We want a glass-door fridge for research and hospital labs. They keep reagents and samples in it and want to find a bottle without opening the door, so give them a clear view of at least 450 x 1350 mm. We'd build 2,000 a year. It stands in a bay 800 mm wide and 1 m deep under a 2.4 m ceiling, holds at least 430 litres of stock and weighs no more than 175 kg empty. People roll it from room to room, so it has to stay put when someone pulls the door. The lab safety standard also says it mustn't topple, empty and with the door open, on a 10 degree slope.

Users set anything from +2 to +14 °C, in a room of up to 32 °C, and the top and bottom should agree within 3 degrees. If the controller dies, the samples mustn't freeze. An open door or a wrong temperature has to sound on the spot and reach the building's alarm system through an isolated contact. There's one 230 V socket, 250 W at most, and no drain in the room. Each shelf takes 50 kg, can be pulled out 300 mm loaded, and moves or comes out for washing without tools. The inside gets wiped with 70% ethanol and rinsed with water. Customers also feed in their own probe, up to 10 mm thick.

The door needs a lock. It should open with 70 N or less, shut itself when let go anywhere below 80 degrees, and stay open from 100 degrees so people have both hands free. Some rooms will need it hung on the other side. We're a sheet-metal shop that also foams its own cabinets. We can't make mouldings longer than about half a metre, so keep that in mind.

## Design

## What the brief comes down to

Three loads size the structure. I rate each shelf at 590 N (60 kg), so four full shelves and a 166 kg cabinet make 406 kg. If one wheel hangs free on an uneven floor, two castors on a diagonal carry half each: 203 kg. Stock on the liner's floor comes on top. The third load is the open door, which hangs ahead of the wheels and tries to tip the cabinet.

Heat comes next. At +2 °C in a 32 °C room the difference is 30 K. Walls 76 thick hold about 75 of foam, so 4.3 m² x 0.023 / 0.075 x 30 = 40 W. The window, double glass with a low-emissivity coat, passes 0.78 m² x 1.5 x 30 = 35 W, where plain glass at 2.8 would pass 66 W. Cold fans and lamp add 11 W. That is about 86 W, plus the door's edges and the evaporator's housing. The compressor's 170 W is what it draws; its cooling output must still be checked against the maker's data.

## Where the machinery goes, and other main choices

| Question | Chosen | Rejected, and why |
|---|---|---|
| Machine bay | On the roof, 283 high | Under the floor: lifts all stock by 283, so the top shelf goes from 1472 to 1755. Behind: a compressor 150 deep takes the depth from 867 to 1017, over the 1 m bay |
| Cold room | Folded and welded stainless liner | One plastic moulding: 1550 high, against half a metre that we can mould |
| Door closer | Spring and cams in the door | Rising hinge: the same torque from a 23 kg door needs about 32 of lift, and there is 12 under the fascia |
| Glass | Two 3 mm panes, 18 apart, one coated | A third pane adds 6.5 kg to the open door, where tipping has little margin |
| Defrost | Hot gas through the coil | Stopping the compressor: air at +2 °C has only 2 K to melt ice with |

## A cold box with no steel bridge

The shell is 0.8 steel, with a deck of 1.2, and the liner 0.6 stainless. They never touch. A PVC breaker strip 42 wide joins them round the opening, and the liner's edge stands in its sealant-filled channel. Foam poured between the two bonds everything into one stiff box. The liner floor falls 5 to a plugged drain for rinsing.

Fans draw air up through a ceiling duct, blow it through the evaporator and send it down behind a rear baffle. Guards on the shelves keep stock off that path. Meltwater runs down a sloping tray and through a trapped hose to a pan on the deck. The compressor's hot discharge line loops through the pan to dry it, so that no room drain is needed; whether it keeps up is to be tested.

## Shelves that carry 60 kg and come out by hand

Each shelf is welded wire. The 4 mm wires rest on the frame and on two pairs of 7 mm cross rods. A middle rod takes about 109 N over a 507 span: 54.5 x (253 - 108) = 7,900 N mm, over a section modulus of 33.7, gives 234 MPa against 355 for S355.

The shelf slides in stainless channels hooked into slotted uprights. Pulled out past 271, its centre passes the front hooks and the rails' rear ends lift. At 300 that is 590 x 29 / 537 / 2 = 16 N a side. The rear hook is therefore a bayonet pointing backwards, with a peg that locks it.

## A door that shuts itself and then stays

The cams rise 20 over 97 degrees. The closer spring gives 390 N with the door shut and 540 N at the top. Without friction the shut door feels 390 x 20 / 1.69 rad = 4.6 N m. The cams top out at 89 degrees; beyond that come a level crest and a fall of about 1, so the door rests open. A lug stops it at 120.

The hinge axis lies outboard of the gasket's sealing face, so the gasket draws away from the steel as the door turns, instead of pressing into it. Magnets hold the door shut, and a hollow bulb is squeezed from 13 to 11 on the breaker. The lock's tongue drops 12 into the door's top edge. Both ends of the door are alike, and the cabinet is tapped on both sides.

## Standing and rolling

Bought castors with 100 mm wheels are rated 210 kg, for the 203 kg on a diagonal with the liner's floor empty. A rating of 150 kg would cover only the full cabinet on four wheels, 102 kg each on average. The castors bolt into steel bars foamed into the base. The front bar is 8 thick. The rear one is 42, because at 25 the open cabinet would tip at about 10 degrees; the 9 kg more gain nearly two.

## Materials and processes at 2,000 a year

| Pieces | Material | Process | What it asks of the shape |
|---|---|---|---|
| Sides, header, base, cover, fascia, door pan | Steel DC01 | Laser or turret, brake | Corner reliefs, holes clear of bends |
| Back, deck, air divider | Galvanised DX51D | The same | The same |
| Liner, baffle | Stainless 304 | Cut and folded; floor drawn | Laps for seam welds |
| Uprights, rails | Stainless 304 | Roll forming; progressive die | Even slot pitch, lanced hooks |
| Breaker, door frame, ducts | PVC | Extruded, cut or mitred | Even walls |
| Gasket | TPE | Extruded, corners welded | Hollow bulb, magnet pocket |
| Evaporator housing | Moulded foam | Two halves, 480 long | Parted at the pipes |
| Trays, pan, bezel, plugs | ABS, PP, PC-ABS, TPE | Injection moulding | Draft, even walls |
| Shelves | S355 wire | Bent, resistance welded, coated | Wires cross or lie together |
| Closer cams | 42CrMo4 | Cast, hardened | Broaching stock in the keyed bore |
| Coil fins, tubes | Aluminium 1050, copper | Stamped; bent and brazed | Collared holes |

We buy the compressor, fans, valve, thermostat, probes, castors, lock, display, lamp, inlet, magnets and screws. The panes go out for toughening after cutting. The inner one is coated glass of a kind that can be toughened; its coat faces the gap and is ground off under the sealant.

## Order of assembly

1. Weld the liner, seal it into the breaker and set the air ducts on it.
2. Put the bars and shell panels round it, then pour the foam.
3. Bolt on the castors.
4. Set in tray, pan and compressor, then the coils with their pipes; braze, leak-test, evacuate and charge.
5. Fit the electrics, baffle, uprights, rails and shelves.
6. Glaze and foam the door, fit gasket and closer, and hang it.
7. Close the bay with fascia, cover and filter. Test earthing, insulation and cooling.

## Check against the brief

| Target | Verdict |
|---|---|
| View 450 x 1350 | Met in size: 515 x 1515. Misting is to be tested: at 32 °C the outer pane is about 30 x 1.5 / 8 = 6 K colder than the room, so it mists above some 70% humidity. Without the low-emissivity coat on the inner pane's gap side, at 2.8 instead of about 1.5, it would be 10 K colder and mist above some 55%. The buyer must say how humid the rooms get; past 70% the outer pane needs heating |
| Bay 800 x 1000, ceiling 2400 | Met: 697 wide, about 877 deep from lock to alarm socket, 2137 high. A front castor left pointing outward puts its pedal 53 outside the side; two of them make 802, so they must be straightened |
| 430 L | Met: 489 x 638 x 1542 = 481 L, or 440 L less the shelves' full thickness, counting what stands on the liner's floor |
| 175 kg | Met: 166 kg |
| Rolls from room to room | Missed: at 2137 high it is too tall for a common 2.1 m doorway. Question to the buyer: how low is the lowest doorway? If it is under 2137, the cabinet must be made lower. The castors do carry four full shelves: with one wheel off the floor, two of them take (240 + 166) / 2 = 203 kg each, and are rated 210. But the liner's floor holds 69 L more: full of water, that makes (200 + 166 + 69) / 2 = 218 kg even at 50 kg a shelf, so they need a higher rating. At 150 kg they would carry the cabinet and only 134 kg of stock |
| Stays put when the door is pulled | To be tested: the two brakes should hold about 90 N, against the 70 N allowed at the door. They lock the wheels, not the swivels; if the front swings, the castors must lock both |
| 10 degrees, door open | To be tested: with the front wheels trailing backwards I estimate the centre of mass 223 behind them and 1050 up, which is about 12 degrees. With a rear bar of 25 instead of 42 it would be 200 behind and 1100 up, about 10 degrees and no margin. The thicker bar takes 17 of foam and leaves about 32 between itself and the liner. Sideways it stays tight, and must be tilted that way too: with the door at 120 and a front wheel turned inward, the wheels' line is 268 from the middle, and door and compressor shift the centre 23 x 484 / 166 + 8 = 75 towards it. That leaves 193 at 1050 up, or 10.4 degrees |
| +2 to +14 °C at 32 °C, within 3 degrees | To be tested; rated 0 to +16 °C |
| No freezing if the controller fails | Missed at set points below +3 °C, to be tested above: a separate thermostat cuts the compressor 3 K under the set point. At +2 that is -1 °C. It must be reset by hand when the set point changes. A more precise cut-out, fixed between 0 and +2 °C for every set point, must replace it. The fans can die with the controller, so tests on the coldest shelf, in still air too, have to find the value and the place of the bulb |
| Alarm on the spot and to the building | To be tested: buzzer and isolated relay contact. The control board is drawn bare, so neither is in the model yet |
| 250 W | Met: 170 + 4 x 3.6 + 4 + 7 = 195 W for compressor, fans, lamp and valve, rated 220 W |
| No room drain | To be tested: the pan must dry between defrosts |
| 50 kg a shelf, 300 out | Met in place, at 60 kg. Drawn out, missed as yet: a loaded shelf can be pulled right off its rails. They need a stop at 300, released by hand. It has to be worked out so that it also holds when a front-heavy load tips the shelf, whose back can rise by the rails' play of 17 - 7 = 10; a stop that a lift releases would then let go. The rails' hooks need a test against its jerk. The strength at 300 is to be tested, too: 275 N ahead of the rails x 149 = 41 N m bends the side rods and 19 wires to about 300 MPa, against 355 |
| Shelves move without tools | Met, in steps of 27, except one of 81 where the uprights join |
| Ethanol and rinsing | Met for the stainless liner, with a bowl under its drain and a last few ml to wipe from the sump; the lamp's PC cover, the ABS sleeves and the polyurethane seal at the liner's front edge are to be tested in ethanol |
| 10 mm probe | Met: 12 bore |
| Lock | Met: its tongue enters the door by 12 |
| Opens with 70 N | To be tested: about 60 N estimated |
| Shuts below 80, stays from 100 | To be tested: the cams drive it shut from up to 89 degrees, and lie level at 100, where friction holds it |
| Hung on the other side | Met only once the box holds a kit, which has still to be drawn: lower hinge, pivot plate with its bush pressed in, and both cams, made as mirror images of those drawn. Turned over, the door has its second closer tube at the bottom, and the cabinet's spare tapped holes lie as far left of the middle as the used ones lie right. All else moves across, the lock with its tongue set a quarter turn round. With the door off, the closer spring still pushes on the pivot plate with about (186 - 143) x 8.6 = 370 N. Before the plate's two screws are undone, a long clamp over the door's whole height must hold it, and then let the spring out slowly; the same clamp presses the spring in again at the other end |

One more point stays open because of the roof bay: the display sits 1.92 m up, a reach for short users. If the buyer has such users set the temperature, it must move lower.

Not yet in the model below, and holding up release: shelf stops, the more precise frost cut-out, buzzer and relay, stronger castors, the kit for the other side, and the buyer's answers on doorways, humidity and display height.

design.py (build123d, millimetres) builds the pieces and their assembly, and ends with product, the parts list, where each made piece names the folder of its shop programs. Its other words: bodies: what moves as one, the first standing still; joins: how the copies of a body hold; joints: a tree, each at 0 in the pose drawn; after: joints that move first; flexible: thin and springy; stops: copies that meet at the end of a range; followers: pushed along until they touch; rolls: how it runs on the floor; springs: their two ends; cables: drawn only; order: each copy with the way it comes from, and how far; show: about six seconds of the product at work; comes_out: pulls right out; along: threaded on before the wire is fixed; in_place: wound, tied or threaded where it sits; carries: the load of its use; yearly: how many are made in a year; spec: the ratings, loads, sizes and flows of such a product. Part 1 of 3:

FILE: design.py
"""Upright glass-door laboratory refrigerator, 480 L, with its machine bay on the roof."""
from math import cos, radians, sin, tan

from build123d import *


# Cabinet
W, D, H = 697, 867, 2135
X, FRONT, BACK = W / 2, -D / 2, D / 2
FACE = FRONT + 83  # the cabinet's front, on which the gasket seals
Z_BASE, Z_DECK = 150, 1852
T, T_DECK, T_LINER = 0.8, 1.2, 0.6
FLANGE, LAP, WALL, COVE, BREAKER = 40, 20, 76, 10, 42
LINER_X, LINER_FRONT, LINER_BACK, Z_FLOOR, Z_CEILING = X - WALL, FACE + 12, BACK - WALL, Z_BASE + WALL, Z_DECK - WALL
CEILING_SIZE, CEILING_RIM = (2 * LINER_X + 4 * T_LINER, LINER_BACK - LINER_FRONT + 2 * T_LINER), 16
OPENING_W, Z_OPENING = W - 2 * (FLANGE + BREAKER), (Z_FLOOR + Z_CEILING) / 2
OPENING_H = 2 * (Z_OPENING - Z_BASE - FLANGE - BREAKER)
DRAIN_Y, SUMP_D, SUMP_DEPTH, FLOOR_RIM, PORT_HOLE, DIMPLE_Y, DIMPLE_D = -100, 70, 2, 24, 17.6, -310, 18
FLOOR_FALL, SEAL_DEPTH = 5, 8  # to the drain; of the sealant between breaker and liner
SEAM, RELIEF = 0.2, 2.8  # at the welded corners of fascia and door
INTAKE, OUTLET, DUCT_WALL = (120, 242, 60), (340, 340, 30), 2  # air ducts through the roof: y, width, depth
VENT_W, VENT_L, VENT_PITCH = 8, 60, 14
COVER_VENTS, BACK_VENTS = (44, (-273, 10, 80)), (34, (1960, 2040))  # slots in a row, and the rows
FILTER = (640, 80, 2)  # lies on the first row, where the condenser draws its air
CLEAR, NUT_HOLE, BOARD_NUT_HOLE = 4.8, 5.6, 4.4  # for M4 screws, and for M4 and M3 rivet bushes
EARTH_NUT_H, LUG_T, INSERT_L, INSERT_THREAD = 4.6, 1.6, 7, 5.8  # the rivet bushes are blind, which keeps the foam out
NUT_PITCH, NUT_T, UPSTAND = 66, 8, 92  # tapped strips behind the hinges; the deck's front flange, which carries the upper one
# Fascia
Z_FASCIA, DISPLAY, DISPLAY_CUT, SCREEN, Z_DISPLAY = 1850, 100, 88, 32, 1922
LOCK_X, Z_LOCK = -288, 1871
SOUND_X, SOUND_SLOTS, SOUND_L = 80, 8, 40  # in the underside, for the buzzer and the board's heat
TONGUE, TONGUE_W, TONGUE_T, TONGUE_IN, DRIVE = 45, 20, 3, 20.2, 7  # the lock's tongue and its square
TONGUE_Y = FRONT + TONGUE_IN + TONGUE_T / 2
# Castors
CASTOR_X, CASTOR_IN, CASTOR_H, WHEEL_D, TRAIL, CASTOR_BOLTS = 291, 59, 128, 100, 38, (60, 80)
CHANNEL_T, POST_D, POST_WALL = 3, 14, 2.5  # the posts carry the bolts' clamp through the channels
POST_L = Z_BASE - CASTOR_H - CHANNEL_T
BAR_L, BAR_W, BAR_TS = 680, 100, (8, 42)  # across the base, for the castors; the rear one also balances the open door
AXLE_Z, PEDAL_PIN = WHEEL_D / 2 - CASTOR_H, (-42, -18)
PEDAL, PEDAL_W, PEDAL_T, PEDAL_TURN = [(0, 3.5), (-14, 3.5), (-54, -15), (-68, -12)], 40, 2, 15
PEDAL_CAM, PEAK_R, PEDAL_LUG, PEDAL_LUG_D = [(21.5, -15), (26, -12), (22.5, -5)], 1, (15, -17), 4  # the hardened, peaked tail of each cheek, and the lug on which it rests, from the pin
SHOE_D, SHOE_AHEAD = 6, 14  # the bar between the cheeks meets the tread so many degrees ahead of its top
PLUNGER_TIP, PLUNGER_D, PLUNGER_L, PLUNGER_NOSE, PLUNGER_LIFT = (-17.8, -26), 12.4, 20, 3, 3.1  # it snaps over the peak at 10 degrees
GUIDE_D, GUIDE_BORE, GUIDE_MOUTH, GUIDE_END = 15, 12.5, 10, 1.5  # the plunger's sleeve under the fork's crown
BRAKE_SPRING_D, BRAKE_WIRE, BRAKE_FREE, BRAKE_FITTED, BRAKE_RATE = 12, 2, 26.5, 23, 29.6  # 5.5 active coils, ground ends; N/mm
# Door
DOOR_H, Z_DOOR, DOOR_T, GRIP_W, WINDOW_W, WINDOW_H = 1681, 997.5, 70, 16, 515, 1515
DOOR_LOW, DOOR_TOP = Z_DOOR - DOOR_H / 2, Z_DOOR + DOOR_H / 2
PANE_T, PANE_GAP, PANE_LAP, PANE_IN, GASKET_OUT = 3, 18, 20, 2, 62.5
SPACER_W, SPACER_WALL, SPACER_OUT, SPACER_R = 8, 0.8, 10, 24  # the frame between the panes; its middle lies SPACER_OUT outside the window
BREATHER_D, BREATHER_PITCH, BREATHERS = 1.5, 100, 15  # holes in each stile, through which its desiccant dries the gap
BULB_IN, BULB_D, BULB_WALL = 18, 13, 0.8  # the gasket's bulb, drawn free: the shut door squeezes it to 11
HINGE_X, HINGE_Y, SWING = X - FLANGE / 2, FRONT + 24, 120  # outboard of the gasket, which so lifts off
HINGE_T, ARM_T, BRACKET_T, BRACKET_W = 5, 8, 4, 34
PIN_D, BORE_D, SLIP_D, KEY_FLAT, PIN_L, SPIGOT_D = 14.95, 15, 15.2, 5, 16, 10
KEY_PLAY, BROACH_STOCK = 0.05, 0.4  # a side, in the bores that key the spindle
BUSH_D, BUSH_FLANGE, SUNK_D = 17, 1, 13.44
Z_ARM, ARM_L = DOOR_LOW - 2 * ARM_T - BUSH_FLANGE, FACE - HINGE_T - HINGE_Y
PLATE_R, LUG_REACH, STOP_FACE, STOP_W, STOP_IN = 20, 27, 7, 14, 21  # the pivot plate's lug and the block that stops it
SPINDLE_L, JOURNAL = 48, (ARM_T, DOOR_LOW + 1 - Z_ARM)
TUBE, TUBE_WALL, TUBE_L, CAP_T, WASHER_T, CAM_D, CAM_BORE, CAM_BASE, FOLLOWER_L = 30, 1.5, 212, 2, 2, 26.4, 16, 18, 30  # the closer
LIFT, RAMP, PRELOAD = 20, 97, 12  # the cams rise by LIFT over RAMP degrees, and stand PRELOAD up it when the door is shut: with 4 of play they top out at 89
CREST, FALL, BACK_RAMP = 8, 2, 30  # on their level crests and on the fall behind these, the door stays open
SPRING_D, SPRING_WIRE, SPRING_COILS, SPRING_FREE = 25, 3.8, 26, 186  # 390 N when shut, 540 N on the crest
Z_CAM = DOOR_LOW + WASHER_T + CAM_BASE
Z_FOLLOWER = Z_CAM + LIFT * (1 + PRELOAD / RAMP)
Z_SPRING, Z_CAP = Z_FOLLOWER + FOLLOWER_L, DOOR_LOW + T + TUBE_L
# Interior
UPRIGHT_L, UPRIGHT_W, UPRIGHT_D, UPRIGHT_T, UPRIGHT_FOOT, UPRIGHT_YS, UPRIGHT_ZS = 690, 25, 12, 1, 16, (-285, 252), (608, 1310)
SLOT_W, SLOT_H, SLOT_PITCH, SLOTS, UPRIGHT_SCREWS = 11, 13, 27, 24, 600
RAIL_L, RAIL_H, RAIL_W, RAIL_T = 645, 20, 16, 1.5
HOOK_W, HOOK_L, HOOK_SEAT, HOOK_STEPS = 10, 9, 3, (4, 2.9)  # front and rear; the slot's edge lies HOOK_SEAT from a hook's root
PEG_D, PEG_H, PEG_PLAY, PEG_UP = 4, 0.8, 0.7, 2  # a half-sheared peg stands in the same slot as the rear hook, and locks it
SHELF_W, SHELF_L, SHELF_Y, SHELF_ZS = 507, 638, -14, (473, 824, 1148, 1472)
ROD_D, ROD_YS, WIRE_D, WIRE_PITCH, WIRES = 7, (-114, -104, 104, 114), 4, 24, 19
GUARD_D, GUARD_W, GUARD_H, TRUSS_DROP = 5, 456, 42, 15
RAIL_X, RAIL_Y = LINER_X - UPRIGHT_D, SHELF_Y + SHELF_L / 2 + ROD_D / 2 + RAIL_T - RAIL_L / 2
BAFFLE_W, Z_BAFFLE, DUCT = 486, 1282, 35
LAMP_Y, LAMP_L = -280, 450
# Cooling
FIN_W, FIN_H, FIN_T, FIN_PITCH, FINS, FIN_HOLE = 80, 160, 0.2, 3.6, 70, 9.95
COIL_L, COIL_PITCH, COIL_END, COIL_MID, SOCKET = (FINS - 1) * FIN_PITCH + FIN_T, 40, 135, 82, 10
ROWS = [COIL_MID + (k - 1.5) * COIL_PITCH for k in range(4)]
SHROUD_T, SHROUD_FRONT, SHROUD_BACK, FAN, FAN_T, FAN_BORE, FAN_HOLES = 1.2, -75, 58, 120, 25, 115.6, 105
DIVIDER_W, DIVIDER_SEAL = W - 2 * LAP - 6, (30, 18, 258)  # foam strips close the gaps at its sides, squeezed to 22
PROBE_D, PROBE_L, POCKET_D, POCKET_Z = 6, 85, 5.95, ROWS[-1] - COIL_PITCH / 2  # the coil's probe is pressed into a row of holes in the fins
HOOD_WALL, ROOM_W, COIL_UP = 40, 400, 68
TRAY_W, TRAY_L, TRAY_Y, TRAY_FALL, SPOUT_L = 380, 144, 250, 10, 15
TRAY_DISH, PAN_DISH, KEEPER_DISH = (TRAY_W, TRAY_L, 32, 2), (300, 134, 32, 2), (50, 9, 16, 1.5)  # width, length, height, wall
CONDENSER, EVAPORATOR = Pos(-130, -160, Z_DECK), Pos(0, 260, Z_DECK + COIL_UP)
TRAY, PAN, VALVE = Pos(8, TRAY_Y, Z_DECK + HOOD_WALL + 4), Pos(-170, -24, Z_DECK), Pos(182, 70, Z_DECK)
Z_SPLIT, Z_HOSE = EVAPORATOR.position.Z + ROWS[-1], TRAY.position.Z + 5.2
PIPE_D, BYPASS_D, CAPILLARY_D, DRIER_D = 7.94, 5, 2, 19
LOOP_W, LOOP_L, LOOP_UP = 72, 190, 9  # of the discharge line, in the pan
TEE_L, BRANCH_AT, BRANCH_L, VALVE_PORTS, VALVE_H = 26, 9, 16, 60, 50
COMPRESSOR, COMPRESSOR_FEET = Pos(175, -100, Z_DECK), (120, 204)
STUBS = {"suction": (40, 112, 165), "discharge": (-40, 112, 130)}
REDUCER = (7.9, 16, 2.1)  # outside, length, bore
HOSE_D, HOSE_HOLE, HOSE_R, CLIP_T, CLIP_ARM = 12, 11.6, 45, 1.2, 8
BOARD_W, BOARD_H, BOARD_T, BOARD_HOLES, BOARD_GAP = 200, 100, 2, (188, 88), 8
TERMINALS = {"mains": (-86, 14), "compressor": (-86, -18), "alarm": (-19.5, -43), "display": (28, -42), "door": (50, -42), "lamp": (66, -42),
             "cold fans": (92, -28), "warm fans": (92, -14), "valve": (92, 0), "air": (92, 14), "coil": (92, 28)}

# Sections of the frames, as (outward from the opening's edge, in from the front)
BREAKER_SECTION = [[(0, 0), (41.8, 0), (41.8, T), (52, T), (52, 2.3), (40, 2.3), (40, 1.5), (1.5, 1.5), (1.5, 10.5), (9, 10.5),
                    (9, 12 + SEAL_DEPTH), (7.5, 12 + SEAL_DEPTH), (7.5, 12), (1.5, 12), (1.5, 12 + SEAL_DEPTH), (0, 12 + SEAL_DEPTH)]]  # its channel takes the liner's edge
TAPE_SECTION = [[(2, T), (18, T), (18, PANE_IN), (2, PANE_IN)]]


def about_gasket(inner, outer=None):
    """An outline from its two sides, about the gasket's line on the door's back; they are mirror images unless both are given."""
    return [(GASKET_OUT - u, DOOR_T + v) for u, v in inner] + [(GASKET_OUT + u, DOOR_T + v) for u, v in (inner if outer is None else outer)[::-1]]


def bulb(wall, degrees):
    r = BULB_D / 2 - wall
    return [(BULB_IN + r * sin(radians(a)), 2 + BULB_D / 2 - r * cos(radians(a))) for a in range(0, degrees, 20)]


FRAME_SECTION = [[(0, 26), (14, 26), (14, 28), (2, 28), (2, 39.2), (31, 70), *about_gasket([(4.5, 0), (4.5, -8)]), (83, 70), (83, 72),
                  *about_gasket([(1.5, 2), (1.5, 0), (2.5, 0), (2.5, -6)])[::-1], (30, 72), (0, 40)]]
DART, BELLOWS = [(0.6, -5), (2.2, 0), (1.5, 0), (1.5, 2)], [(7, 3.2), (9, 5.5), (6, 8), (6, 13.3)]
GASKET_SECTION = [about_gasket([*DART, *bulb(0, 320), (14.2, 3.2), *BELLOWS], [*DART, (9, 2), (9, 3.2), *BELLOWS]), about_gasket(bulb(BULB_WALL, 360), []),
                  about_gasket([(5.8, 3.2), (7.7, 5.5), (5, 8)]), about_gasket([(5.2, 9.1), (5.2, 12.5)])]
MAGNET_SECTION = [about_gasket([(5, 9.5), (5, 12.5)])]
# The grip is the door's whole left edge, as (in from that edge, in from the front). Fingers have 20 between its bead and its back
GRIP_BACK, GRIP_LIP, GRIP_BEAD = [(26, T), (26, 46), (GRIP_W, 58), (GRIP_W, DOOR_T)], 24, 2
GRIP_SECTION = [(0, 2), (2, 0), (GRIP_W, 0), (GRIP_W, T), *GRIP_BACK, (14, DOOR_T), (14, 57.3), (24, 45.3), (24, 2.8), (2, 2.8), (2, GRIP_LIP), (0, GRIP_LIP)]

# Places. A panel lies in its own x and y as seen from outside, and its flanges point to -z.
TO_FRONT, TO_BACK, TO_LEFT, TO_RIGHT, DOWN = (90, 0, 0), (-90, 0, 180), (90, -90, 0), (90, 90, 0), (0, 180, 0)
LOW, HIGH = (Align.CENTER, Align.CENTER, Align.MIN), (Align.CENTER, Align.CENTER, Align.MAX)
MID_Y, MID_Z, Z_HEADER = (FACE + BACK) / 2, (Z_BASE + H - T) / 2, Z_OPENING + OPENING_H / 2 + BREAKER
SIDE = {s: Location((s * X, MID_Y, MID_Z), way) for s, way in ((-1, TO_LEFT), (1, TO_RIGHT))}
REAR = Location((0, BACK - T, MID_Z), TO_BACK)
BASE = Location((0, MID_Y - T, Z_BASE), DOWN)
DECK = Location((0, MID_Y - T / 2, Z_DECK - T_DECK), DOWN)
HEADER = Location((0, FACE, (Z_HEADER + H - T) / 2), TO_FRONT)
COVER = Pos(0, MID_Y + LAP / 2, H)
FASCIA = Location((0, FRONT, (Z_FASCIA + H) / 2), TO_FRONT)
LINER, CEILING = Pos(0, 0, Z_FLOOR), Pos(0, (LINER_FRONT + LINER_BACK) / 2 + T_LINER, Z_CEILING + T_LINER)
BAFFLE = Location((0, LINER_BACK - DUCT - T, (Z_BAFFLE + Z_CEILING) / 2), TO_FRONT)
OPENING, DOOR = Location((0, FACE, Z_OPENING), TO_FRONT), Location((0, FRONT, Z_DOOR), TO_FRONT)
HINGE, HINGE_PLATE, GRIP = Pos(HINGE_X, HINGE_Y), Location((X - 46.5, FACE - HINGE_T, 146), TO_FRONT), Pos(-X, FRONT, DOOR_LOW)
# The door's two ends, z inward. They are alike, and the cabinet is tapped on both sides, so that the door can be turned over and hung at the left
ENDS = [Pos(0, 0, DOOR_LOW), Location((0, 0, DOOR_TOP), (180, 0, 0))]
KEEPERS = [Pos(LOCK_X + 11, TONGUE_Y) * end * Location((0, 0, T + KEEPER_DISH[2]), DOWN) for end in ENDS]
PIVOT_PLATE, UPPER_BRACKET = HINGE * Pos(0, 0, DOOR_LOW - ARM_T), HINGE * Pos(0, 0, DOOR_TOP + BUSH_FLANGE + 3)
LOCK, BLANK = (Location((s * LOCK_X, FRONT, Z_LOCK), (90, 0, -90)) for s in (1, -1))
BEZEL = Location((0, FRONT, Z_DISPLAY), TO_FRONT)
DOOR_SWITCH, INLET = Location((0, FRONT + 40, Z_FASCIA), DOWN), Location((-290, BACK - T, 1960), TO_BACK)
SOCKET_SEAT, THERMOSTAT = (Location((290, BACK - 2 * T, z), TO_BACK) for z in (2090, 2020))  # for the remote alarm; the frost cut-out
SWITCH_MAGNETS = [Pos(0, DOOR_SWITCH.position.Y) * end for end in ENDS]
BOARD, LAMP = Location((0, FACE - BOARD_GAP, 2045), TO_FRONT), Location((0, LAMP_Y, Z_CEILING), DOWN)
CASTORS = [Pos(x, y, CASTOR_H) for y in (FACE + CASTOR_IN, BACK - CASTOR_IN) for x in (-CASTOR_X, CASTOR_X)]
BARS = [Pos(0, y, Z_BASE + T) for y in (FACE + T + NUT_T + BAR_W / 2, BACK - CASTOR_IN)]
WHEELS = [c * Pos(0, -TRAIL * (k < 2), AXLE_Z) for k, c in enumerate(CASTORS)]
PLUNGER = Location((0, *PLUNGER_TIP), TO_BACK)
PLUNGERS = [c * PLUNGER for c in CASTORS[:2]]
BRAKE_SPRINGS = [q * Pos(0, 0, PLUNGER_L) for q in PLUNGERS]
SLEEVES = [Pos(0, DRAIN_Y, Z_FLOOR - FLOOR_FALL - SUMP_DEPTH), Location((-200, LINER_BACK, 1240), TO_FRONT), Pos(150, LAMP_Y, Z_DECK)]  # drain, sensor port, lamp lead
UPRIGHTS = [Location((s * RAIL_X, y, z - lower), (0, -90 * s, 0)) for s in (-1, 1) for y, lower in zip(UPRIGHT_YS, (0, HOOK_W - HOOK_SEAT)) for z in UPRIGHT_ZS]
SHELVES = [Pos(0, SHELF_Y, z) for z in SHELF_ZS]
RAILS = {s: [Location((s * RAIL_X, RAIL_Y, z - ROD_D / 2 - RAIL_T + RAIL_H / 2), way) for z in SHELF_ZS] for s, way in ((-1, TO_LEFT), (1, TO_RIGHT))}
COILS, HOOD = (CONDENSER, EVAPORATOR), Pos(0, 0, Z_DECK)
DUCT_L = Z_DECK + HOOD_WALL - CEILING.position.Z
SHROUD = Location((0, (SHROUD_FRONT + SHROUD_BACK) / 2, 0), DOWN)
FANS = [c * Location((x, SHROUD_FRONT - gap, COIL_MID), TO_FRONT) for c, gap in zip(COILS, (T, 0)) for x in (-61, 61)]
DIVIDER = Location((0, FANS[0].position.Y, (Z_DECK + 1 + H - T) / 2), TO_FRONT)
PROBES = [Location((0, 130, Z_SPLIT), TO_FRONT), EVAPORATOR * Location((PROBE_L - COIL_END, 0, POCKET_Z), TO_LEFT)]  # air, coil
FROST_BULB = Pos(-40, 0, 0) * PROBES[0]
HOOD_LEAD, COIL_LEAD = Location((40, INTAKE[0], Z_SPLIT), TO_FRONT), Location((-ROOM_W / 2, EVAPORATOR.position.Y, Z_SPLIT), TO_LEFT)
DIVIDER_SEALS = [Pos(s * (X - T - DIVIDER_SEAL[0] / 2), DIVIDER.position.Y + 11, Z_DECK + LAP) for s in (-1, 1)]
GROMMETS = {"Header-1": [Location((x, FACE, 2045), TO_FRONT) for x in (-150, 150)],  # mains, 12 V
            "Air divider-1": [Location((x, DIVIDER.position.Y, z), TO_FRONT) for x, z in ((-290, 2060), (50, 2085), (295, 1975))]}  # mains, 12 V, compressor
CLIPS = [Pos(x, y, Z_DECK) for x, y in ((-290, 126), (-318, 80), (-318, 270), (300, 300))]  # the drain's trap, the mains twice, the leads at the right
DRIER_CLIP, TRAY_SPOUT = Pos(70, -96, Z_DECK), Location((TRAY.position.X - TRAY_W / 2, TRAY_Y, Z_HOSE), TO_LEFT)


def grid(a, b, z=0):
    return [Pos(x * a / 2, y * b / 2, z) for y in (-1, 1) for x in (-1, 1)]


def behind(seats, depth):
    """Seats for the nuts of those screws, on the far side of what they clamp."""
    return [q * Location((0, 0, -depth), DOWN) for q in seats]


# Seats of the fasteners: z points out of the work, under the head.
STUDS = [COMPRESSOR * p for p in grid(*COMPRESSOR_FEET)]
NUT_STRIPS = [q for s, end in zip((1, -1), ENDS) for q in (
    Location((s * (HINGE_PLATE.position.X + 2.5), FACE + T, 160), TO_FRONT), Location((s * HINGE_X, FACE + T + T_DECK, 1896), (90, 0, 90)),
    HINGE * end * Location((-TUBE / 2 - NUT_PITCH / 2 - 9, 0, T), DOWN))]
LOWER_SCREWS, UPPER_SCREWS, PIVOT_SCREWS, SPARE_LOWER, SPARE_UPPER, SPARE_PIVOT = (
    [p * Pos(x, 0, T + t) for x in (-NUT_PITCH / 2, NUT_PITCH / 2)] for p, t in zip(NUT_STRIPS, (HINGE_T, T_DECK + BRACKET_T, ARM_T, 0, T_DECK, 0)))
CASTOR_SCREWS = [c * p * Rot(0, 180, 90) for c in CASTORS for p in grid(*CASTOR_BOLTS, -3)]
COVER_SCREWS = [Pos(s * x, y, H) for x, y in ((X - 10, 165), (200, FACE + 30), (200, DIVIDER.position.Y + 11), (200, BACK - 11)) for s in (-1, 1)]
FASCIA_SCREWS = [Pos(x, FACE + 10, H) for x in (-270, 270)] + [Location((x, FACE - T, Z_FASCIA - 7), TO_FRONT) for x in (-270, 270)]
UPRIGHT_SCREW_SEATS = [p * Pos(x * UPRIGHT_SCREWS / 2, (UPRIGHT_W + UPRIGHT_FOOT) / 2, UPRIGHT_T - UPRIGHT_D) for p in UPRIGHTS for x in (-1, 1)]
CONDENSER_SCREWS, COIL_SCREWS = ([c * Pos(x, SHROUD_BACK - 9, SHROUD_T) for x in (-100, 100)] for c in COILS)
CLIP_SCREWS = [q * Pos(d / 2 + CLIP_ARM, 0, 2 * CLIP_T) for q, d in zip([*CLIPS, DRIER_CLIP], [HOSE_D] * len(CLIPS) + [DRIER_D])]
PAN_SCREWS, VALVE_SCREWS = [PAN * Pos(x, -20, PAN_DISH[3]) for x in (-100, 100)], [VALVE * Pos(30, y, 2) for y in (-8, 8)]
THERMOSTAT_SCREWS = [THERMOSTAT * Pos(x, 0, T) for x in (-14, 14)]
FAN_SCREWS = [f * p for f in FANS for p in grid(FAN_HOLES, FAN_HOLES, FAN_T)]
BAFFLE_SCREWS = [BAFFLE * p for p in grid(BAFFLE_W - 24, Z_CEILING - Z_BAFFLE - 40)]
LAMP_SCREWS = [LAMP * Pos(s * (LAMP_L / 2 - 10), 0, 8) for s in (-1, 1)]
BOARD_SCREWS = [BOARD * p for p in grid(*BOARD_HOLES, BOARD_T)]
EARTHS = {"Deck-1": [Pos(-300, 385, Z_DECK), Pos(-300, 330, Z_DECK)],  # the first takes the inlet's earth alone, the second the bonding leads
          "Left side-1": [Location((FLANGE / 2 - X, FACE + T, 1990), (-90, 0, -90))], "Header-1": [Location((-220, FACE, 1980), TO_FRONT)],
          "Fascia-1": [Pos(-200, FRONT + 45, Z_FASCIA + T)], "Back-1": [Location((270, BACK - 2 * T, 1950), TO_FRONT)],
          "Right side-1": [Location((X - FLANGE / 2, FACE + T, 2030), (-90, 0, -90))], "Top cover-1": [Location((300, 250, H - T), DOWN)]}
EARTH_SEATS = sum(EARTHS.values(), [])
LUGS = [q * Pos(0, 0, EARTH_NUT_H) for q in EARTH_SEATS]
# What is fixed to the panels before they are put together
COVER_NUTS = behind(COVER_SCREWS, 2 * T)
FIXINGS = {
    "Rivet bush": {"Liner wall-1": behind(UPRIGHT_SCREW_SEATS, UPRIGHT_T + T_LINER) + behind(BAFFLE_SCREWS, T + DUCT + T_LINER), "Liner ceiling-1": behind(LAMP_SCREWS, 8 + T_LINER),
                   "Deck-1": behind(CONDENSER_SCREWS, SHROUD_T + T_DECK) + behind(CLIP_SCREWS, 2 * CLIP_T + T_DECK) + behind(PAN_SCREWS + VALVE_SCREWS, 2 + T_DECK),
                   "Header-1": COVER_NUTS[2:4] + behind(FASCIA_SCREWS, 2 * T), "Left side-1": COVER_NUTS[:1], "Right side-1": COVER_NUTS[1:2], "Air divider-1": COVER_NUTS[4:6], "Back-1": COVER_NUTS[6:],
                   "Coil shroud-1": behind(FAN_SCREWS[:8], FAN_T + T + SHROUD_T), "Coil shroud-2": behind(FAN_SCREWS[8:], FAN_T + SHROUD_T)},
    "Board bush": {"Header-1": behind(BOARD_SCREWS, BOARD_T + BOARD_GAP + T)},
    "Weld bolt": {"Deck-1": behind(STUDS, T_DECK)},
    "Earth stud": {panel: behind(seats, T_DECK if panel == "Deck-1" else T) for panel, seats in EARTHS.items()},
    "Earth nut": EARTHS,  # its teeth bite through to the bare steel
}
SEATS = {name: sum(panels.values(), []) for name, panels in FIXINGS.items()}
DISPLAY_BOSSES = grid(70, 70, -10)

# Wires and pipes: corners of the centre line, bend radius, diameter, wall
A = COIL_PITCH / 2
TEES = [c * Location((COIL_END, -A, z), (0, 90, turn)) for c, z, turn in ((CONDENSER, ROWS[-1], 180), (EVAPORATOR, ROWS[0], 0))]  # the defrost's hot gas leaves and joins here
DRIER = DRIER_CLIP * Location((0, -44, CLIP_T + DRIER_D / 2), (-90, 0, 0))
MOUTHS = {name: q.position for name, q in {
    "hot": TEES[0] * Pos(0, 0, TEE_L - SOCKET), "cold": TEES[1] * Pos(0, 0, TEE_L - SOCKET),
    "gas out": TEES[0] * Pos(BRANCH_L / 2, 0, BRANCH_AT), "gas in": TEES[1] * Pos(BRANCH_L / 2, 0, BRANCH_AT),
    "liquid": CONDENSER * Pos(COIL_END - SOCKET, -A, ROWS[0]), "vapour": EVAPORATOR * Pos(COIL_END - SOCKET, -A, ROWS[-1]),
    "drier in": DRIER * Pos(0, 0, SOCKET), "drier out": DRIER * Pos(0, 0, 80),
    "valve in": VALVE * Pos(0, -VALVE_PORTS / 2, VALVE_H - SOCKET), "valve out": VALVE * Pos(0, VALVE_PORTS / 2, VALVE_H - SOCKET),
    **{name: COMPRESSOR * Pos(x, y, z - SOCKET) for name, (x, y, z) in STUBS.items()}}.items()}


def run(start, *moves):
    """A pipe's corners, from its start and the moves from each corner to the next."""
    points = [Vector(start)]
    for move in moves:
        points.append(points[-1] + move)
    return points


def link(start, moves, end, order):
    """The same, with last moves along the axes in the given order that bring it to its end."""
    points = run(start, *moves)
    for axis in order:
        points.append(Vector([e if a == axis else p for a, p, e in zip("xyz", points[-1], end)]))
    return points


def on_tray(x, y):
    """The middle of the hot gas line where it lies on the tray's sloping floor."""
    return Vector(x, y, TRAY.position.Z + TRAY_DISH[3] + TRAY_FALL * (0.5 + (x - TRAY.position.X) / TRAY_W) + BYPASS_D / 2 + 0.05)


TRUSS_HALF = [(241, 0), (227, 0), (212, -TRUSS_DROP), (22, -TRUSS_DROP), (8, 0)]
SUCTION = link(MOUTHS["vapour"], [(175, 0, 0), (0, -370, 0)], MOUTHS["suction"], "xyz")
# The capillary is soldered under the suction line, whose vapour so cools the liquid and comes dry to the compressor.
EXCHANGER = [q - (0, 0, (PIPE_D + CAPILLARY_D) / 2) for q in (*SUCTION[1:4], SUCTION[3] + (0, 110, 0))]
TRAY_LOOP = [on_tray(x, y) for x, y in ((VALVE.position.X, 205), (-160, 205), (-160, MOUTHS["gas in"].Y), (MOUTHS["gas in"].X, MOUTHS["gas in"].Y))]
SPACER_X, SPACER_Y = WINDOW_W / 2 + SPACER_OUT, WINDOW_H / 2 + SPACER_OUT
BENT = {
    "shelf_frame": ([(0.1, SHELF_L / 2, 0), *[(x * SHELF_W / 2, y * SHELF_L / 2, 0) for x, y in ((1, 1), (1, -1), (-1, -1), (-1, 1))], (-0.1, SHELF_L / 2, 0)], 10, ROD_D, 0),
    "shelf_truss": ([(-x, 0, z) for x, z in TRUSS_HALF] + [(x, 0, z) for x, z in TRUSS_HALF[::-1]], 9, ROD_D, 0),
    "shelf_guard": ([(x * GUARD_W / 2, 0, z) for x, z in ((-1, -ROD_D), (-1, GUARD_H), (1, GUARD_H), (1, -ROD_D))], 8, GUARD_D, 0),
    "hairpin": ([(COIL_END, -A, 0), (-COIL_END - A, -A, 0), (-COIL_END - A, A, 0), (COIL_END, A, 0)], A, 10, 1),
    "return_bend": ([(-SOCKET, 0, -A), (SOCKET + A, 0, -A), (SOCKET + A, 0, A), (-SOCKET, 0, A)], A, PIPE_D, 0.8),
    "discharge_line": (link(MOUTHS["discharge"], [(0, 0, 30), (-185, 0, 0), (0, 0, Z_DECK + LOOP_UP - MOUTHS["discharge"].Z - 30), (-LOOP_L, 0, 0), (0, -LOOP_W, 0), (LOOP_L, 0, 0),
                                                  (0, 0, ROWS[-1] - LOOP_UP), (105, 0, 0)], MOUTHS["hot"], "yx"), 16, PIPE_D, 0.8),
    "liquid_line": ([*run(MOUTHS["liquid"], (35, 0, 0)), MOUTHS["drier in"] - (0, 50, 0), MOUTHS["drier in"]], 16, PIPE_D, 0.8),
    "capillary": (link(MOUTHS["cold"], [(36, 0, 0)], EXCHANGER[0], "z") + EXCHANGER[:-1] + link(EXCHANGER[-1], [], MOUTHS["drier out"], "xzy"), 16, CAPILLARY_D, 0.6),
    "suction_line": (SUCTION, 16, PIPE_D, 0.8),
    "bypass_line": (link(MOUTHS["gas out"], [(0, 0, 25)], MOUTHS["valve in"], "yxz"), 12, BYPASS_D, 0.6),
    "hot_gas_line": (link(MOUTHS["valve out"], [(0, 0, Z_SPLIT - MOUTHS["valve out"].Z)], TRAY_LOOP[0], "y") + [*TRAY_LOOP, MOUTHS["gas in"]], 12, BYPASS_D, 0.6),
    "pane_spacer": ([(0.1, SPACER_Y, 0), *[(x * SPACER_X, y * SPACER_Y, 0) for x, y in ((1, 1), (1, -1), (-1, -1), (-1, 1))], (-0.1, SPACER_Y, 0)], SPACER_R, SPACER_W, SPACER_WALL),
}


def pipe(points, r, d, wall=0):
    points = [Vector(q) for q in points]
    with BuildPart() as p:
        with BuildLine() as path:
            at = points[0]
            for corner, after in zip(points[1:], points[2:]):
                come, go = (corner - at).normalized(), (after - corner).normalized()
                cut = r * tan(radians(come.get_angle(go)) / 2)
                if (corner - at).length > cut + 0.01:
                    Line(at, corner - come * cut)
                at = corner + go * cut
                TangentArc(corner - come * cut, at, tangent=come)
            Line(at, points[-1])
        with BuildSketch(Plane(points[0], z_dir=points[1] - points[0])):
            Circle(d / 2)
            if wall:
                Circle(d / 2 - wall, mode=Mode.SUBTRACT)
        sweep(path=path.wire())
    return p.part


def rod(d, length, bore=0):
    with BuildPart() as p:
        Cylinder(d / 2, length, align=LOW)
        if bore:
            Hole(bore / 2)
    return p.part


def fold(plane, section, length, t, r):
    """Sheet folded along a middle line with inside radius r, reaching equally to both sides of the plane."""
    with BuildPart() as p:
        with BuildSketch(plane):
            with BuildLine():
                FilletPolyline(*section, radius=r + t / 2)
            trace(line_width=t)
        extrude(amount=length / 2, both=True)
    return p.part


def panel(w, h, t, right=0, top=0, left=0, bottom=0, r=None):
    """A folded panel by its outside sizes. A flange is a depth, or (depth, lip turned inward, set-back of its ends)."""
    flanges, radii = [f if isinstance(f, tuple) else (f, 0, 0) for f in (right, top, left, bottom)], (r or t, t) * 2
    edge = [(w, h)[k % 2] / 2 - (radii[k] + t if f[0] else 0) for k, f in enumerate(flanges)]
    with BuildPart() as p:
        with Locations(((edge[0] - edge[2]) / 2, (edge[1] - edge[3]) / 2)):
            Box(edge[0] + edge[2], edge[1] + edge[3], t, align=HIGH)
        for k, (depth, lip, back) in enumerate(flanges):
            if depth:
                out = edge[k] + radii[k] + t / 2
                leg = [(out, t / 2 - depth), (out + t / 2 - lip, t / 2 - depth)] if lip else [(out, -depth)]
                a, b = (edge[j] - (back or t * bool(flanges[j][0])) for j in (k - 1, (k + 1) % 4))  # corner reliefs
                add(Rot(0, 0, 90 * k) * fold(Plane.XZ.offset((a - b) / 2), [(edge[k] - 1, -t / 2), (out, -t / 2), *leg], a + b, t, radii[k]))
    return p.part


def wings(w, h, r, *depths):
    """A panel's top and bottom flanges reach out to its side flanges, which shuts its corners but for a seam."""
    with BuildPart() as p:
        for s, depth in zip((1, -1), depths):
            with BuildSketch(Plane.XZ.offset(-s * (h - T) / 2)), Locations((0, -RELIEF)):
                RectangleRounded(w - 2 * (T + SEAM), depth - RELIEF, 0.7 * r, align=(Align.CENTER, Align.MAX))
            extrude(amount=T / 2, both=True)
    return p.part


def pierce(place, seats, d, depth=20):
    """Holes on the axes of the seats, in the piece that is being built and that stands at place."""
    with Locations(*[place.inverse() * s for s in seats]):
        Cylinder(d / 2, 2 * depth, mode=Mode.SUBTRACT)


def window(place, seat, w, h, depth=4):
    with Locations(place.inverse() * seat):
        Box(w, h, 2 * depth, mode=Mode.SUBTRACT)


def vents(count, rows, length=VENT_L):
    with BuildPart() as p:
        with BuildSketch():
            with Locations(*[(0, y) for y in rows]), GridLocations(VENT_PITCH, 0, count, 1):
                SlotOverall(length, VENT_W, rotation=90)
        extrude(amount=2, both=True)
    return p.part


def strip(section, length):
    """One side of a frame, mitred at both ends; length is that of the opening's edge."""
    with BuildPart() as p:
        with BuildSketch(Plane.YZ):
            for k, outline in enumerate(section):
                Polygon(*[(u, -v) for u, v in outline], align=None, mode=Mode.SUBTRACT if k else Mode.ADD)
        extrude(amount=length, both=True)
        for s in (-1, 1):
            split(bisect_by=Plane((s * length / 2, 0, 0), z_dir=(-s, 1, 0)))
    return p.part


def stiles(place, w):
    return [place * Rot(0, 0, a) * Pos(0, w / 2) for a in (90, 270)]


def heads(place, h):
    return [place * Rot(0, 0, a) * Pos(0, h / 2) for a in (0, 180)]


def tub(w, l, h, inset=0, fall=0):
    """The outside of a moulded tray, w by l at its rim, with 2 degrees of draft and a floor that falls to -x; with an inset, its hollow."""
    r = min(8, 0.4 * l) - inset
    with BuildPart() as p:
        with BuildSketch(Plane.XY.offset(h)):
            RectangleRounded(w - 2 * inset, l - 2 * inset, r)
        extrude(amount=-h - 1, taper=2)
        split(bisect_by=Plane((-w / 2, 0, inset), z_dir=(-fall, 0, w)))
        fillet(p.faces().sort_by(Axis.Z)[0].edges(), min(3, 0.28 * l) - inset)
    return p.part


def dish(w, l, h, wall, fall=0):
    with BuildPart() as p:
        add(tub(w, l, h, 0, fall))
        add(tub(w, l, h, wall, fall), mode=Mode.SUBTRACT)
    return p.part


# Cabinet

def make_side(s):
    front, rear = ("left", "right")[::s]
    with BuildPart() as p:
        add(panel(BACK - FACE, H - T - Z_BASE, T, top=LAP, **{front: FLANGE, rear: LAP}))
        pierce(SIDE[s], COVER_SCREWS, NUT_HOLE)
        pierce(SIDE[s], EARTH_SEATS, CLEAR, 2)
        pierce(SIDE[s], LOWER_SCREWS + UPPER_SCREWS + SPARE_LOWER + SPARE_UPPER, 6.6)
    return p.part


def make_back():
    with BuildPart() as p:
        add(panel(W - 4, H - T - Z_BASE, T, top=(LAP, 0, LAP)))
        add(vents(BACK_VENTS[0], [z - MID_Z for z in BACK_VENTS[1]]), mode=Mode.SUBTRACT)
        pierce(REAR, COVER_SCREWS, NUT_HOLE)
        pierce(REAR, [SOCKET_SEAT], 12.2)
        pierce(REAR, [THERMOSTAT], 8)
        pierce(REAR, EARTH_SEATS + THERMOSTAT_SCREWS, CLEAR, 2)
        pierce(REAR, SLEEVES[1:2], PORT_HOLE, 2 * WALL)
        window(REAR, INLET, 27.5, 32)  # IEC 60320 C14 inlet
    return p.part


def make_base():
    with BuildPart() as p:
        add(panel(W - 2 * T, BACK - FACE - 2 * T, T, LAP, LAP, LAP, (FLANGE, 0, FLANGE - 2.2)))
        pierce(BASE, CASTOR_SCREWS, 9, 40)
        pierce(BASE, LOWER_SCREWS + SPARE_LOWER, 6.6, 7)
        pierce(BASE, SLEEVES[:1], PORT_HOLE, 2 * WALL)
    return p.part


def make_deck():
    with BuildPart() as p:
        add(panel(W - 2 * T, BACK - FACE - 3 * T, T_DECK, LAP, LAP, LAP, UPSTAND))
        for y, w, l in (INTAKE, OUTLET):  # the steel keeps away from the cold air
            window(DECK, Pos(0, y, Z_DECK), w + 30, l + 30)
        pierce(DECK, CONDENSER_SCREWS + CLIP_SCREWS + PAN_SCREWS + VALVE_SCREWS, NUT_HOLE)
        pierce(DECK, EARTH_SEATS, CLEAR, 2)
        pierce(DECK, UPPER_SCREWS + SPARE_UPPER, 6.6)
        pierce(DECK, STUDS, 6.2)
        pierce(DECK, SLEEVES[2:], PORT_HOLE)
    return p.part


def make_header():
    with BuildPart() as p:
        add(panel(W - 2 * FLANGE - 0.4, H - T - Z_HEADER, T, top=FLANGE))
        pierce(HEADER, COVER_SCREWS + FASCIA_SCREWS, NUT_HOLE)
        pierce(HEADER, EARTH_SEATS, CLEAR, 2)
        pierce(HEADER, BOARD_SCREWS, BOARD_NUT_HOLE)
        pierce(HEADER, GROMMETS["Header-1"], 20)
    return p.part


def make_cover():
    with BuildPart() as p:
        add(panel(W - 4, BACK - FACE - LAP - 2, T))
        add(vents(COVER_VENTS[0], [y - COVER.position.Y for y in COVER_VENTS[1]]), mode=Mode.SUBTRACT)
        pierce(COVER, COVER_SCREWS, CLEAR)
        pierce(COVER, EARTH_SEATS, CLEAR, 2)
    return p.part


def liner_room(out, under, front=LINER_FRONT):
    """The cold room, grown by out at the walls and by under at the floor and its sump; z = 0 is the floor."""
    with BuildPart() as p:
        with Locations((0, LINER_BACK + out, -under)):
            Box(2 * (LINER_X + out), LINER_BACK + out - front, Z_CEILING - Z_FLOOR + under, align=(Align.CENTER, Align.MAX, Align.MIN))
        fillet(p.edges().filter_by(Axis.Z).group_by(Axis.Y)[-1], COVE + out)
        fillet(p.edges().group_by(Axis.Z)[0].sort_by(Axis.Y)[1:], COVE - 2 + under)
        with BuildSketch(Plane.XY.offset(-under)), Locations((0, (LINER_FRONT + LINER_BACK) / 2)):
            Rectangle(2 * (LINER_X - COVE), LINER_BACK - LINER_FRONT - 2 * COVE)
        with BuildSketch(Plane.XY.offset(-under - FLOOR_FALL)), Locations((0, DRAIN_Y)):
            Rectangle(SUMP_D + 6, SUMP_D + 6)
        loft(ruled=True)
        with Locations((0, DRAIN_Y, -under - FLOOR_FALL)):
            Cone(SUMP_D / 2 - 8, SUMP_D / 2, SUMP_DEPTH, align=HIGH)
        with Locations((0, DIMPLE_Y, 0.5 - under)):
            Cone(DIMPLE_D / 2 + 2, DIMPLE_D / 2 - 4, 2, align=HIGH, mode=Mode.SUBTRACT)
    return p.part


def make_liner_floor():
    with BuildPart() as p:
        add(liner_room(2 * T_LINER, T_LINER, LINER_FRONT + 0.2))
        add(liner_room(T_LINER, 0), mode=Mode.SUBTRACT)
        split(bisect_by=Plane.XY.offset(FLOOR_RIM), keep=Keep.BOTTOM)
        pierce(LINER, SLEEVES[:1], PORT_HOLE)
    return p.part


def make_liner_wall():
    x, y = LINER_X + T_LINER / 2, LINER_BACK + T_LINER / 2
    low, high = COVE, Z_CEILING - Z_FLOOR - T_LINER
    with BuildPart() as p:
        add(fold(Plane.XY.offset((low + high) / 2), [(-x, LINER_FRONT), (-x, y), (x, y), (x, LINER_FRONT)], high - low, T_LINER, COVE))
        pierce(LINER, UPRIGHT_SCREW_SEATS + BAFFLE_SCREWS, NUT_HOLE, 40)
        pierce(LINER, SLEEVES[1:2], PORT_HOLE)
    return p.part


def make_liner_ceiling():
    with BuildPart() as p:
        add(panel(*CEILING_SIZE, T_LINER, *[CEILING_RIM] * 3))
        add(vents(INTAKE[1] // VENT_PITCH, [INTAKE[0] - CEILING.position.Y], INTAKE[2] - 3 * DUCT_WALL), mode=Mode.SUBTRACT)  # the fans' guard
        window(CEILING, Pos(0, OUTLET[0] - DUCT_WALL / 2, Z_CEILING), OUTLET[1] - 2 * DUCT_WALL, OUTLET[2] - 3 * DUCT_WALL)
        pierce(CEILING, LAMP_SCREWS, NUT_HOLE)
        pierce(CEILING, SLEEVES[2:], 16.2, 2 * WALL)
    return p.part


def make_liner_seal():
    with BuildPart() as p:
        add(liner_room(T_LINER, 0))
        split(bisect_by=Plane.XZ.offset(-LINER_FRONT - SEAL_DEPTH))
        add(make_liner_wall(), mode=Mode.SUBTRACT)
        window(LINER, OPENING, OPENING_W + 3, OPENING_H + 3, WALL)
    return p.part


def make_duct(w, l):
    with BuildPart() as p:
        with BuildSketch():
            RectangleRounded(w, l, 2 * DUCT_WALL)
            offset(amount=-DUCT_WALL, mode=Mode.SUBTRACT)
        extrude(amount=DUCT_L)
    return p.part


def make_cabinet_foam():
    with BuildPart() as p:
        with Locations((0, MID_Y - T / 2, Z_BASE + T)):
            Box(W - 2 * T, BACK - FACE - 3 * T, Z_DECK - Z_BASE - T, align=LOW)
        fillet(p.edges().filter_by(Axis.Z) + p.edges().group_by(Axis.Z)[0], 2)
        add([LINER * liner_room(T_LINER, T_LINER), LINER * make_liner_floor(), BASE * make_base(), DECK * make_deck()], mode=Mode.SUBTRACT)
        window(Pos(), CEILING * Pos(0, 0, -CEILING_RIM / 2), *CEILING_SIZE, CEILING_RIM / 2)
        window(Pos(), OPENING, OPENING_W, OPENING_H, 20)
        add([q * strip(BREAKER_SECTION, OPENING_H) for q in stiles(OPENING, OPENING_W)] + [q * strip(BREAKER_SECTION, OPENING_W) for q in heads(OPENING, OPENING_H)], mode=Mode.SUBTRACT)
        for q, t in zip(BARS, BAR_TS):
            window(Pos(), q * Pos(0, 0, t / 2), BAR_L, BAR_W, t / 2)
        for q in NUT_STRIPS[::3]:
            window(Pos(), q, NUT_PITCH + 18, 16, NUT_T)
        add([q * rod(14, 2.2) for q in SEATS["Weld bolt"] + SEATS["Earth stud"][:2]] + [q * rod(8, INSERT_L + 0.7) for q in SEATS["Rivet bush"] if q.position.Z < Z_DECK], mode=Mode.SUBTRACT)
        for y, w, l in (INTAKE, OUTLET):
            window(Pos(), Pos(0, y, Z_DECK), w, l, WALL + 1)
        with Locations(*[q * Pos(0, 0, 1) for q in SLEEVES]):
            Cone(8, 8.7, WALL + 1, align=HIGH, mode=Mode.SUBTRACT)
    return p.solids().sort_by(SortBy.VOLUME)[-1]


def make_sleeve():
    with BuildPart() as p:
        Cone(8, 8.7, WALL, align=HIGH)
        Cylinder(14, 1.6, align=LOW)
        with Locations((0, 0, 1.6)):
            Cone(6, 6.7, WALL + 1.6, align=HIGH, mode=Mode.SUBTRACT)  # 12 clear
    return p.part


def make_plug(lead=False):
    with BuildPart() as p:
        Cone(6.7, 7, 10, align=HIGH)
        Cylinder(9, 2, align=LOW)
        with Locations((0, 0, -10)):
            Cone(4.4, 4.2, 10, align=LOW, mode=Mode.SUBTRACT)
        if lead:  # grips the lamp's two cores
            with BuildSketch():
                SlotOverall(3.3, 1.5)
            extrude(amount=2, taper=1, mode=Mode.SUBTRACT)
        else:  # a tab to pull it by, and a skin that is pierced for a probe's lead
            with BuildSketch(), Locations((9, 0)):
                SlotOverall(20, 9)
            extrude(amount=2)
            with Locations((0, 0, 2)):
                Cone(2.5, 3.5, 1.2, align=HIGH, mode=Mode.SUBTRACT)
    return p.part


def make_bar(k):
    with BuildPart() as p:
        Box(BAR_L, BAR_W, BAR_TS[k], align=LOW)
        pierce(BARS[k], CASTOR_SCREWS, 8, 80)  # M8
    return p.part


def make_castor_channel():
    with BuildPart() as p:
        add(panel(106, 2 * CASTOR_IN, CHANNEL_T, right=POST_L + CHANNEL_T, left=POST_L + CHANNEL_T))
        with GridLocations(*CASTOR_BOLTS, 2, 2):
            Hole(4.5)
    return p.part


def make_fascia():
    depth, high, r = FACE - FRONT, H - Z_FASCIA, 6
    with BuildPart() as p:
        add(panel(W, high, T, (depth, 0, -2 * T), (depth + LAP, 0, 2), (depth, 0, -2 * T), (depth, -13, 2), r=r))
        add(wings(W, high, r, depth + LAP, depth - RELIEF))
        pierce(FASCIA, FASCIA_SCREWS, CLEAR, 3)
        pierce(FASCIA, EARTH_SEATS, CLEAR, 2)
        pierce(FASCIA, [DOOR_SWITCH], 8)
        window(FASCIA, BEZEL, DISPLAY_CUT, DISPLAY_CUT)
        for s in (-1, 1):
            window(FASCIA, Pos(s * (LOCK_X + 16), TONGUE_Y, Z_FASCIA), 58, TONGUE_T + 1.4)  # bears the tongue when the locked door is pulled
            window(FASCIA, Pos(s * HINGE_X, FACE, Z_FASCIA), BRACKET_W + 4.2, 20, 16)  # passes the upper hinge
            add(FASCIA.inverse() * Pos(s * SOUND_X, 0, Z_FASCIA) * vents(SOUND_SLOTS, [DOOR_SWITCH.position.Y], SOUND_L), mode=Mode.SUBTRACT)
        with BuildSketch(*[Plane(FASCIA.inverse() * q) for q in (LOCK, BLANK)]):
            Circle(9.6)
            Rectangle(20, 16.2, mode=Mode.INTERSECT)
        extrude(amount=-T, mode=Mode.SUBTRACT)
    return p.part


def make_tongue():
    with BuildPart() as p:
        with BuildSketch():
            with Locations((TONGUE / 2 - 5, 0)):
                RectangleRounded(TONGUE + 10, TONGUE_W, 6)
            Rectangle(DRIVE, DRIVE, mode=Mode.SUBTRACT)
        extrude(amount=-TONGUE_T)
    return p.part


def make_bezel():
    with BuildPart() as p:
        with BuildSketch():
            RectangleRounded(DISPLAY, DISPLAY, 1)
        extrude(amount=2)
        with BuildSketch():  # locates in the fascia
            RectangleRounded(DISPLAY_CUT - 0.4, DISPLAY_CUT - 0.4, 2)
            RectangleRounded(DISPLAY_CUT - 2.8, DISPLAY_CUT - 2.8, 0.8, mode=Mode.SUBTRACT)
        extrude(amount=-2.5)
        with Locations(*DISPLAY_BOSSES):
            Cone(2.8, 3, 10, align=LOW)
            Cone(1.2, 1.08, 9.5, align=LOW, mode=Mode.SUBTRACT)
        Box(SCREEN, SCREEN, 10, mode=Mode.SUBTRACT)
    return p.part


# Door

def grip_room(length):
    """What the grip takes of the door's left edge, over that length from z = 0."""
    with BuildPart() as p:
        with BuildSketch():
            Polygon((0, 0), (GRIP_BACK[0][0], 0), *GRIP_BACK[1:], (0, DOOR_T), align=None)
        extrude(amount=length)
    return p.part

def make_door_pan():
    r = 2
    with BuildPart() as p:
        add(Pos(GRIP_W / 2, 0) * panel(W - GRIP_W, DOOR_H, T, (DOOR_T, 16, SEAM - T), (DOOR_T, 0, -r - T), 0, (DOOR_T, 0, -r - T), r=r))
        with Locations(*[(X, s * DOOR_H / 2) for s in (-1, 1)]):  # the flanges meet at a seam, with a relief where their bends cross
            Box(2 * (r + T + 1), 2 * RELIEF, 2 * (r + T), mode=Mode.SUBTRACT)
        add([DOOR.inverse() * GRIP * Pos(0, 0, z) * grip_room(RELIEF) for z in (0, DOOR_H - RELIEF)], mode=Mode.SUBTRACT)
        Box(WINDOW_W, WINDOW_H, 4, mode=Mode.SUBTRACT)
        for end, keeper in zip(ENDS, KEEPERS):
            window(DOOR, HINGE * end, TUBE - 2 * TUBE_WALL, TUBE - 2 * TUBE_WALL)
            window(DOOR, keeper * Pos(0, 0, KEEPER_DISH[2]), 47, 6)
        pierce(DOOR, PIVOT_SCREWS + SPARE_PIVOT, 6.6)
        pierce(DOOR, SWITCH_MAGNETS, 8.2)
    return p.part


def make_grip():
    with BuildPart() as p:
        with BuildSketch():
            Polygon(*GRIP_SECTION, align=None)
            with Locations((GRIP_BEAD, GRIP_LIP)):
                Circle(GRIP_BEAD)
        extrude(amount=DOOR_H)
    return p.part


def make_pane():
    with BuildPart() as p:
        Box(WINDOW_W + 2 * PANE_LAP, WINDOW_H + 2 * PANE_LAP, PANE_T, align=LOW)
    return p.part


def spacer_line(out):
    """The outline that lies so far outside the pane spacer's middle."""
    with BuildSketch() as s:
        RectangleRounded(2 * (SPACER_X + out), 2 * (SPACER_Y + out), SPACER_R + out)
    return s.sketch


def make_pane_spacer():  # bent from one tube, with its one joint at the top
    with BuildPart() as p:
        for wall, mode in ((0, Mode.ADD), (SPACER_WALL, Mode.SUBTRACT)):
            with BuildSketch():
                add(spacer_line(SPACER_W / 2 - wall))
                add(spacer_line(wall - SPACER_W / 2), mode=Mode.SUBTRACT)
            extrude(amount=PANE_GAP / 2 - wall, both=True, mode=mode)
        window(Pos(), Pos(0, SPACER_Y), 0.2, 2 * SPACER_W, PANE_GAP)
        with GridLocations(0, BREATHER_PITCH, 1, BREATHERS):
            Cylinder(BREATHER_D / 2, 2 * SPACER_X, rotation=(0, 90, 0), mode=Mode.SUBTRACT)
    return p.part


def make_pane_seal():  # fills the panes' edge round the spacer
    with BuildPart() as p:
        with BuildSketch():
            Rectangle(WINDOW_W + 2 * PANE_LAP, WINDOW_H + 2 * PANE_LAP)
            add(spacer_line(SPACER_W / 2), mode=Mode.SUBTRACT)
        extrude(amount=PANE_GAP / 2, both=True)
    return p.part


def make_door_foam():
    with BuildPart() as p:
        with Locations((GRIP_W / 2, 0, -T)):
            Box(W - GRIP_W - 2 * T, DOOR_H - 2 * T, DOOR_T - T, align=HIGH)
        fillet(p.edges().group_by(Axis.Z)[-1] + p.edges().filter_by(Axis.Z), 2)
        Box(WINDOW_W, WINDOW_H, DOOR_T, align=HIGH, mode=Mode.SUBTRACT)
        Box(WINDOW_W + 2 * PANE_LAP, WINDOW_H + 2 * PANE_LAP, PANE_IN + 2 * PANE_T + PANE_GAP, align=HIGH, mode=Mode.SUBTRACT)
        add([q * strip(FRAME_SECTION, WINDOW_H) for q in stiles(Pos(), WINDOW_W)] + [q * strip(FRAME_SECTION, WINDOW_W) for q in heads(Pos(), WINDOW_H)], mode=Mode.SUBTRACT)
        add(DOOR.inverse() * GRIP * grip_room(DOOR_H), mode=Mode.SUBTRACT)
        for end, nuts, keeper, magnet in zip(ENDS, NUT_STRIPS[2::3], KEEPERS, SWITCH_MAGNETS):
            window(DOOR, HINGE * end, TUBE, TUBE, T + TUBE_L + CAP_T)
            window(DOOR, nuts, NUT_PITCH + 18, 16, NUT_T)
            window(DOOR, keeper * Pos(0, 0, KEEPER_DISH[2]), *KEEPER_DISH[:3])
            add(DOOR.inverse() * magnet * rod(8, 3), mode=Mode.SUBTRACT)
    return p.solids().sort_by(SortBy.VOLUME)[-1]
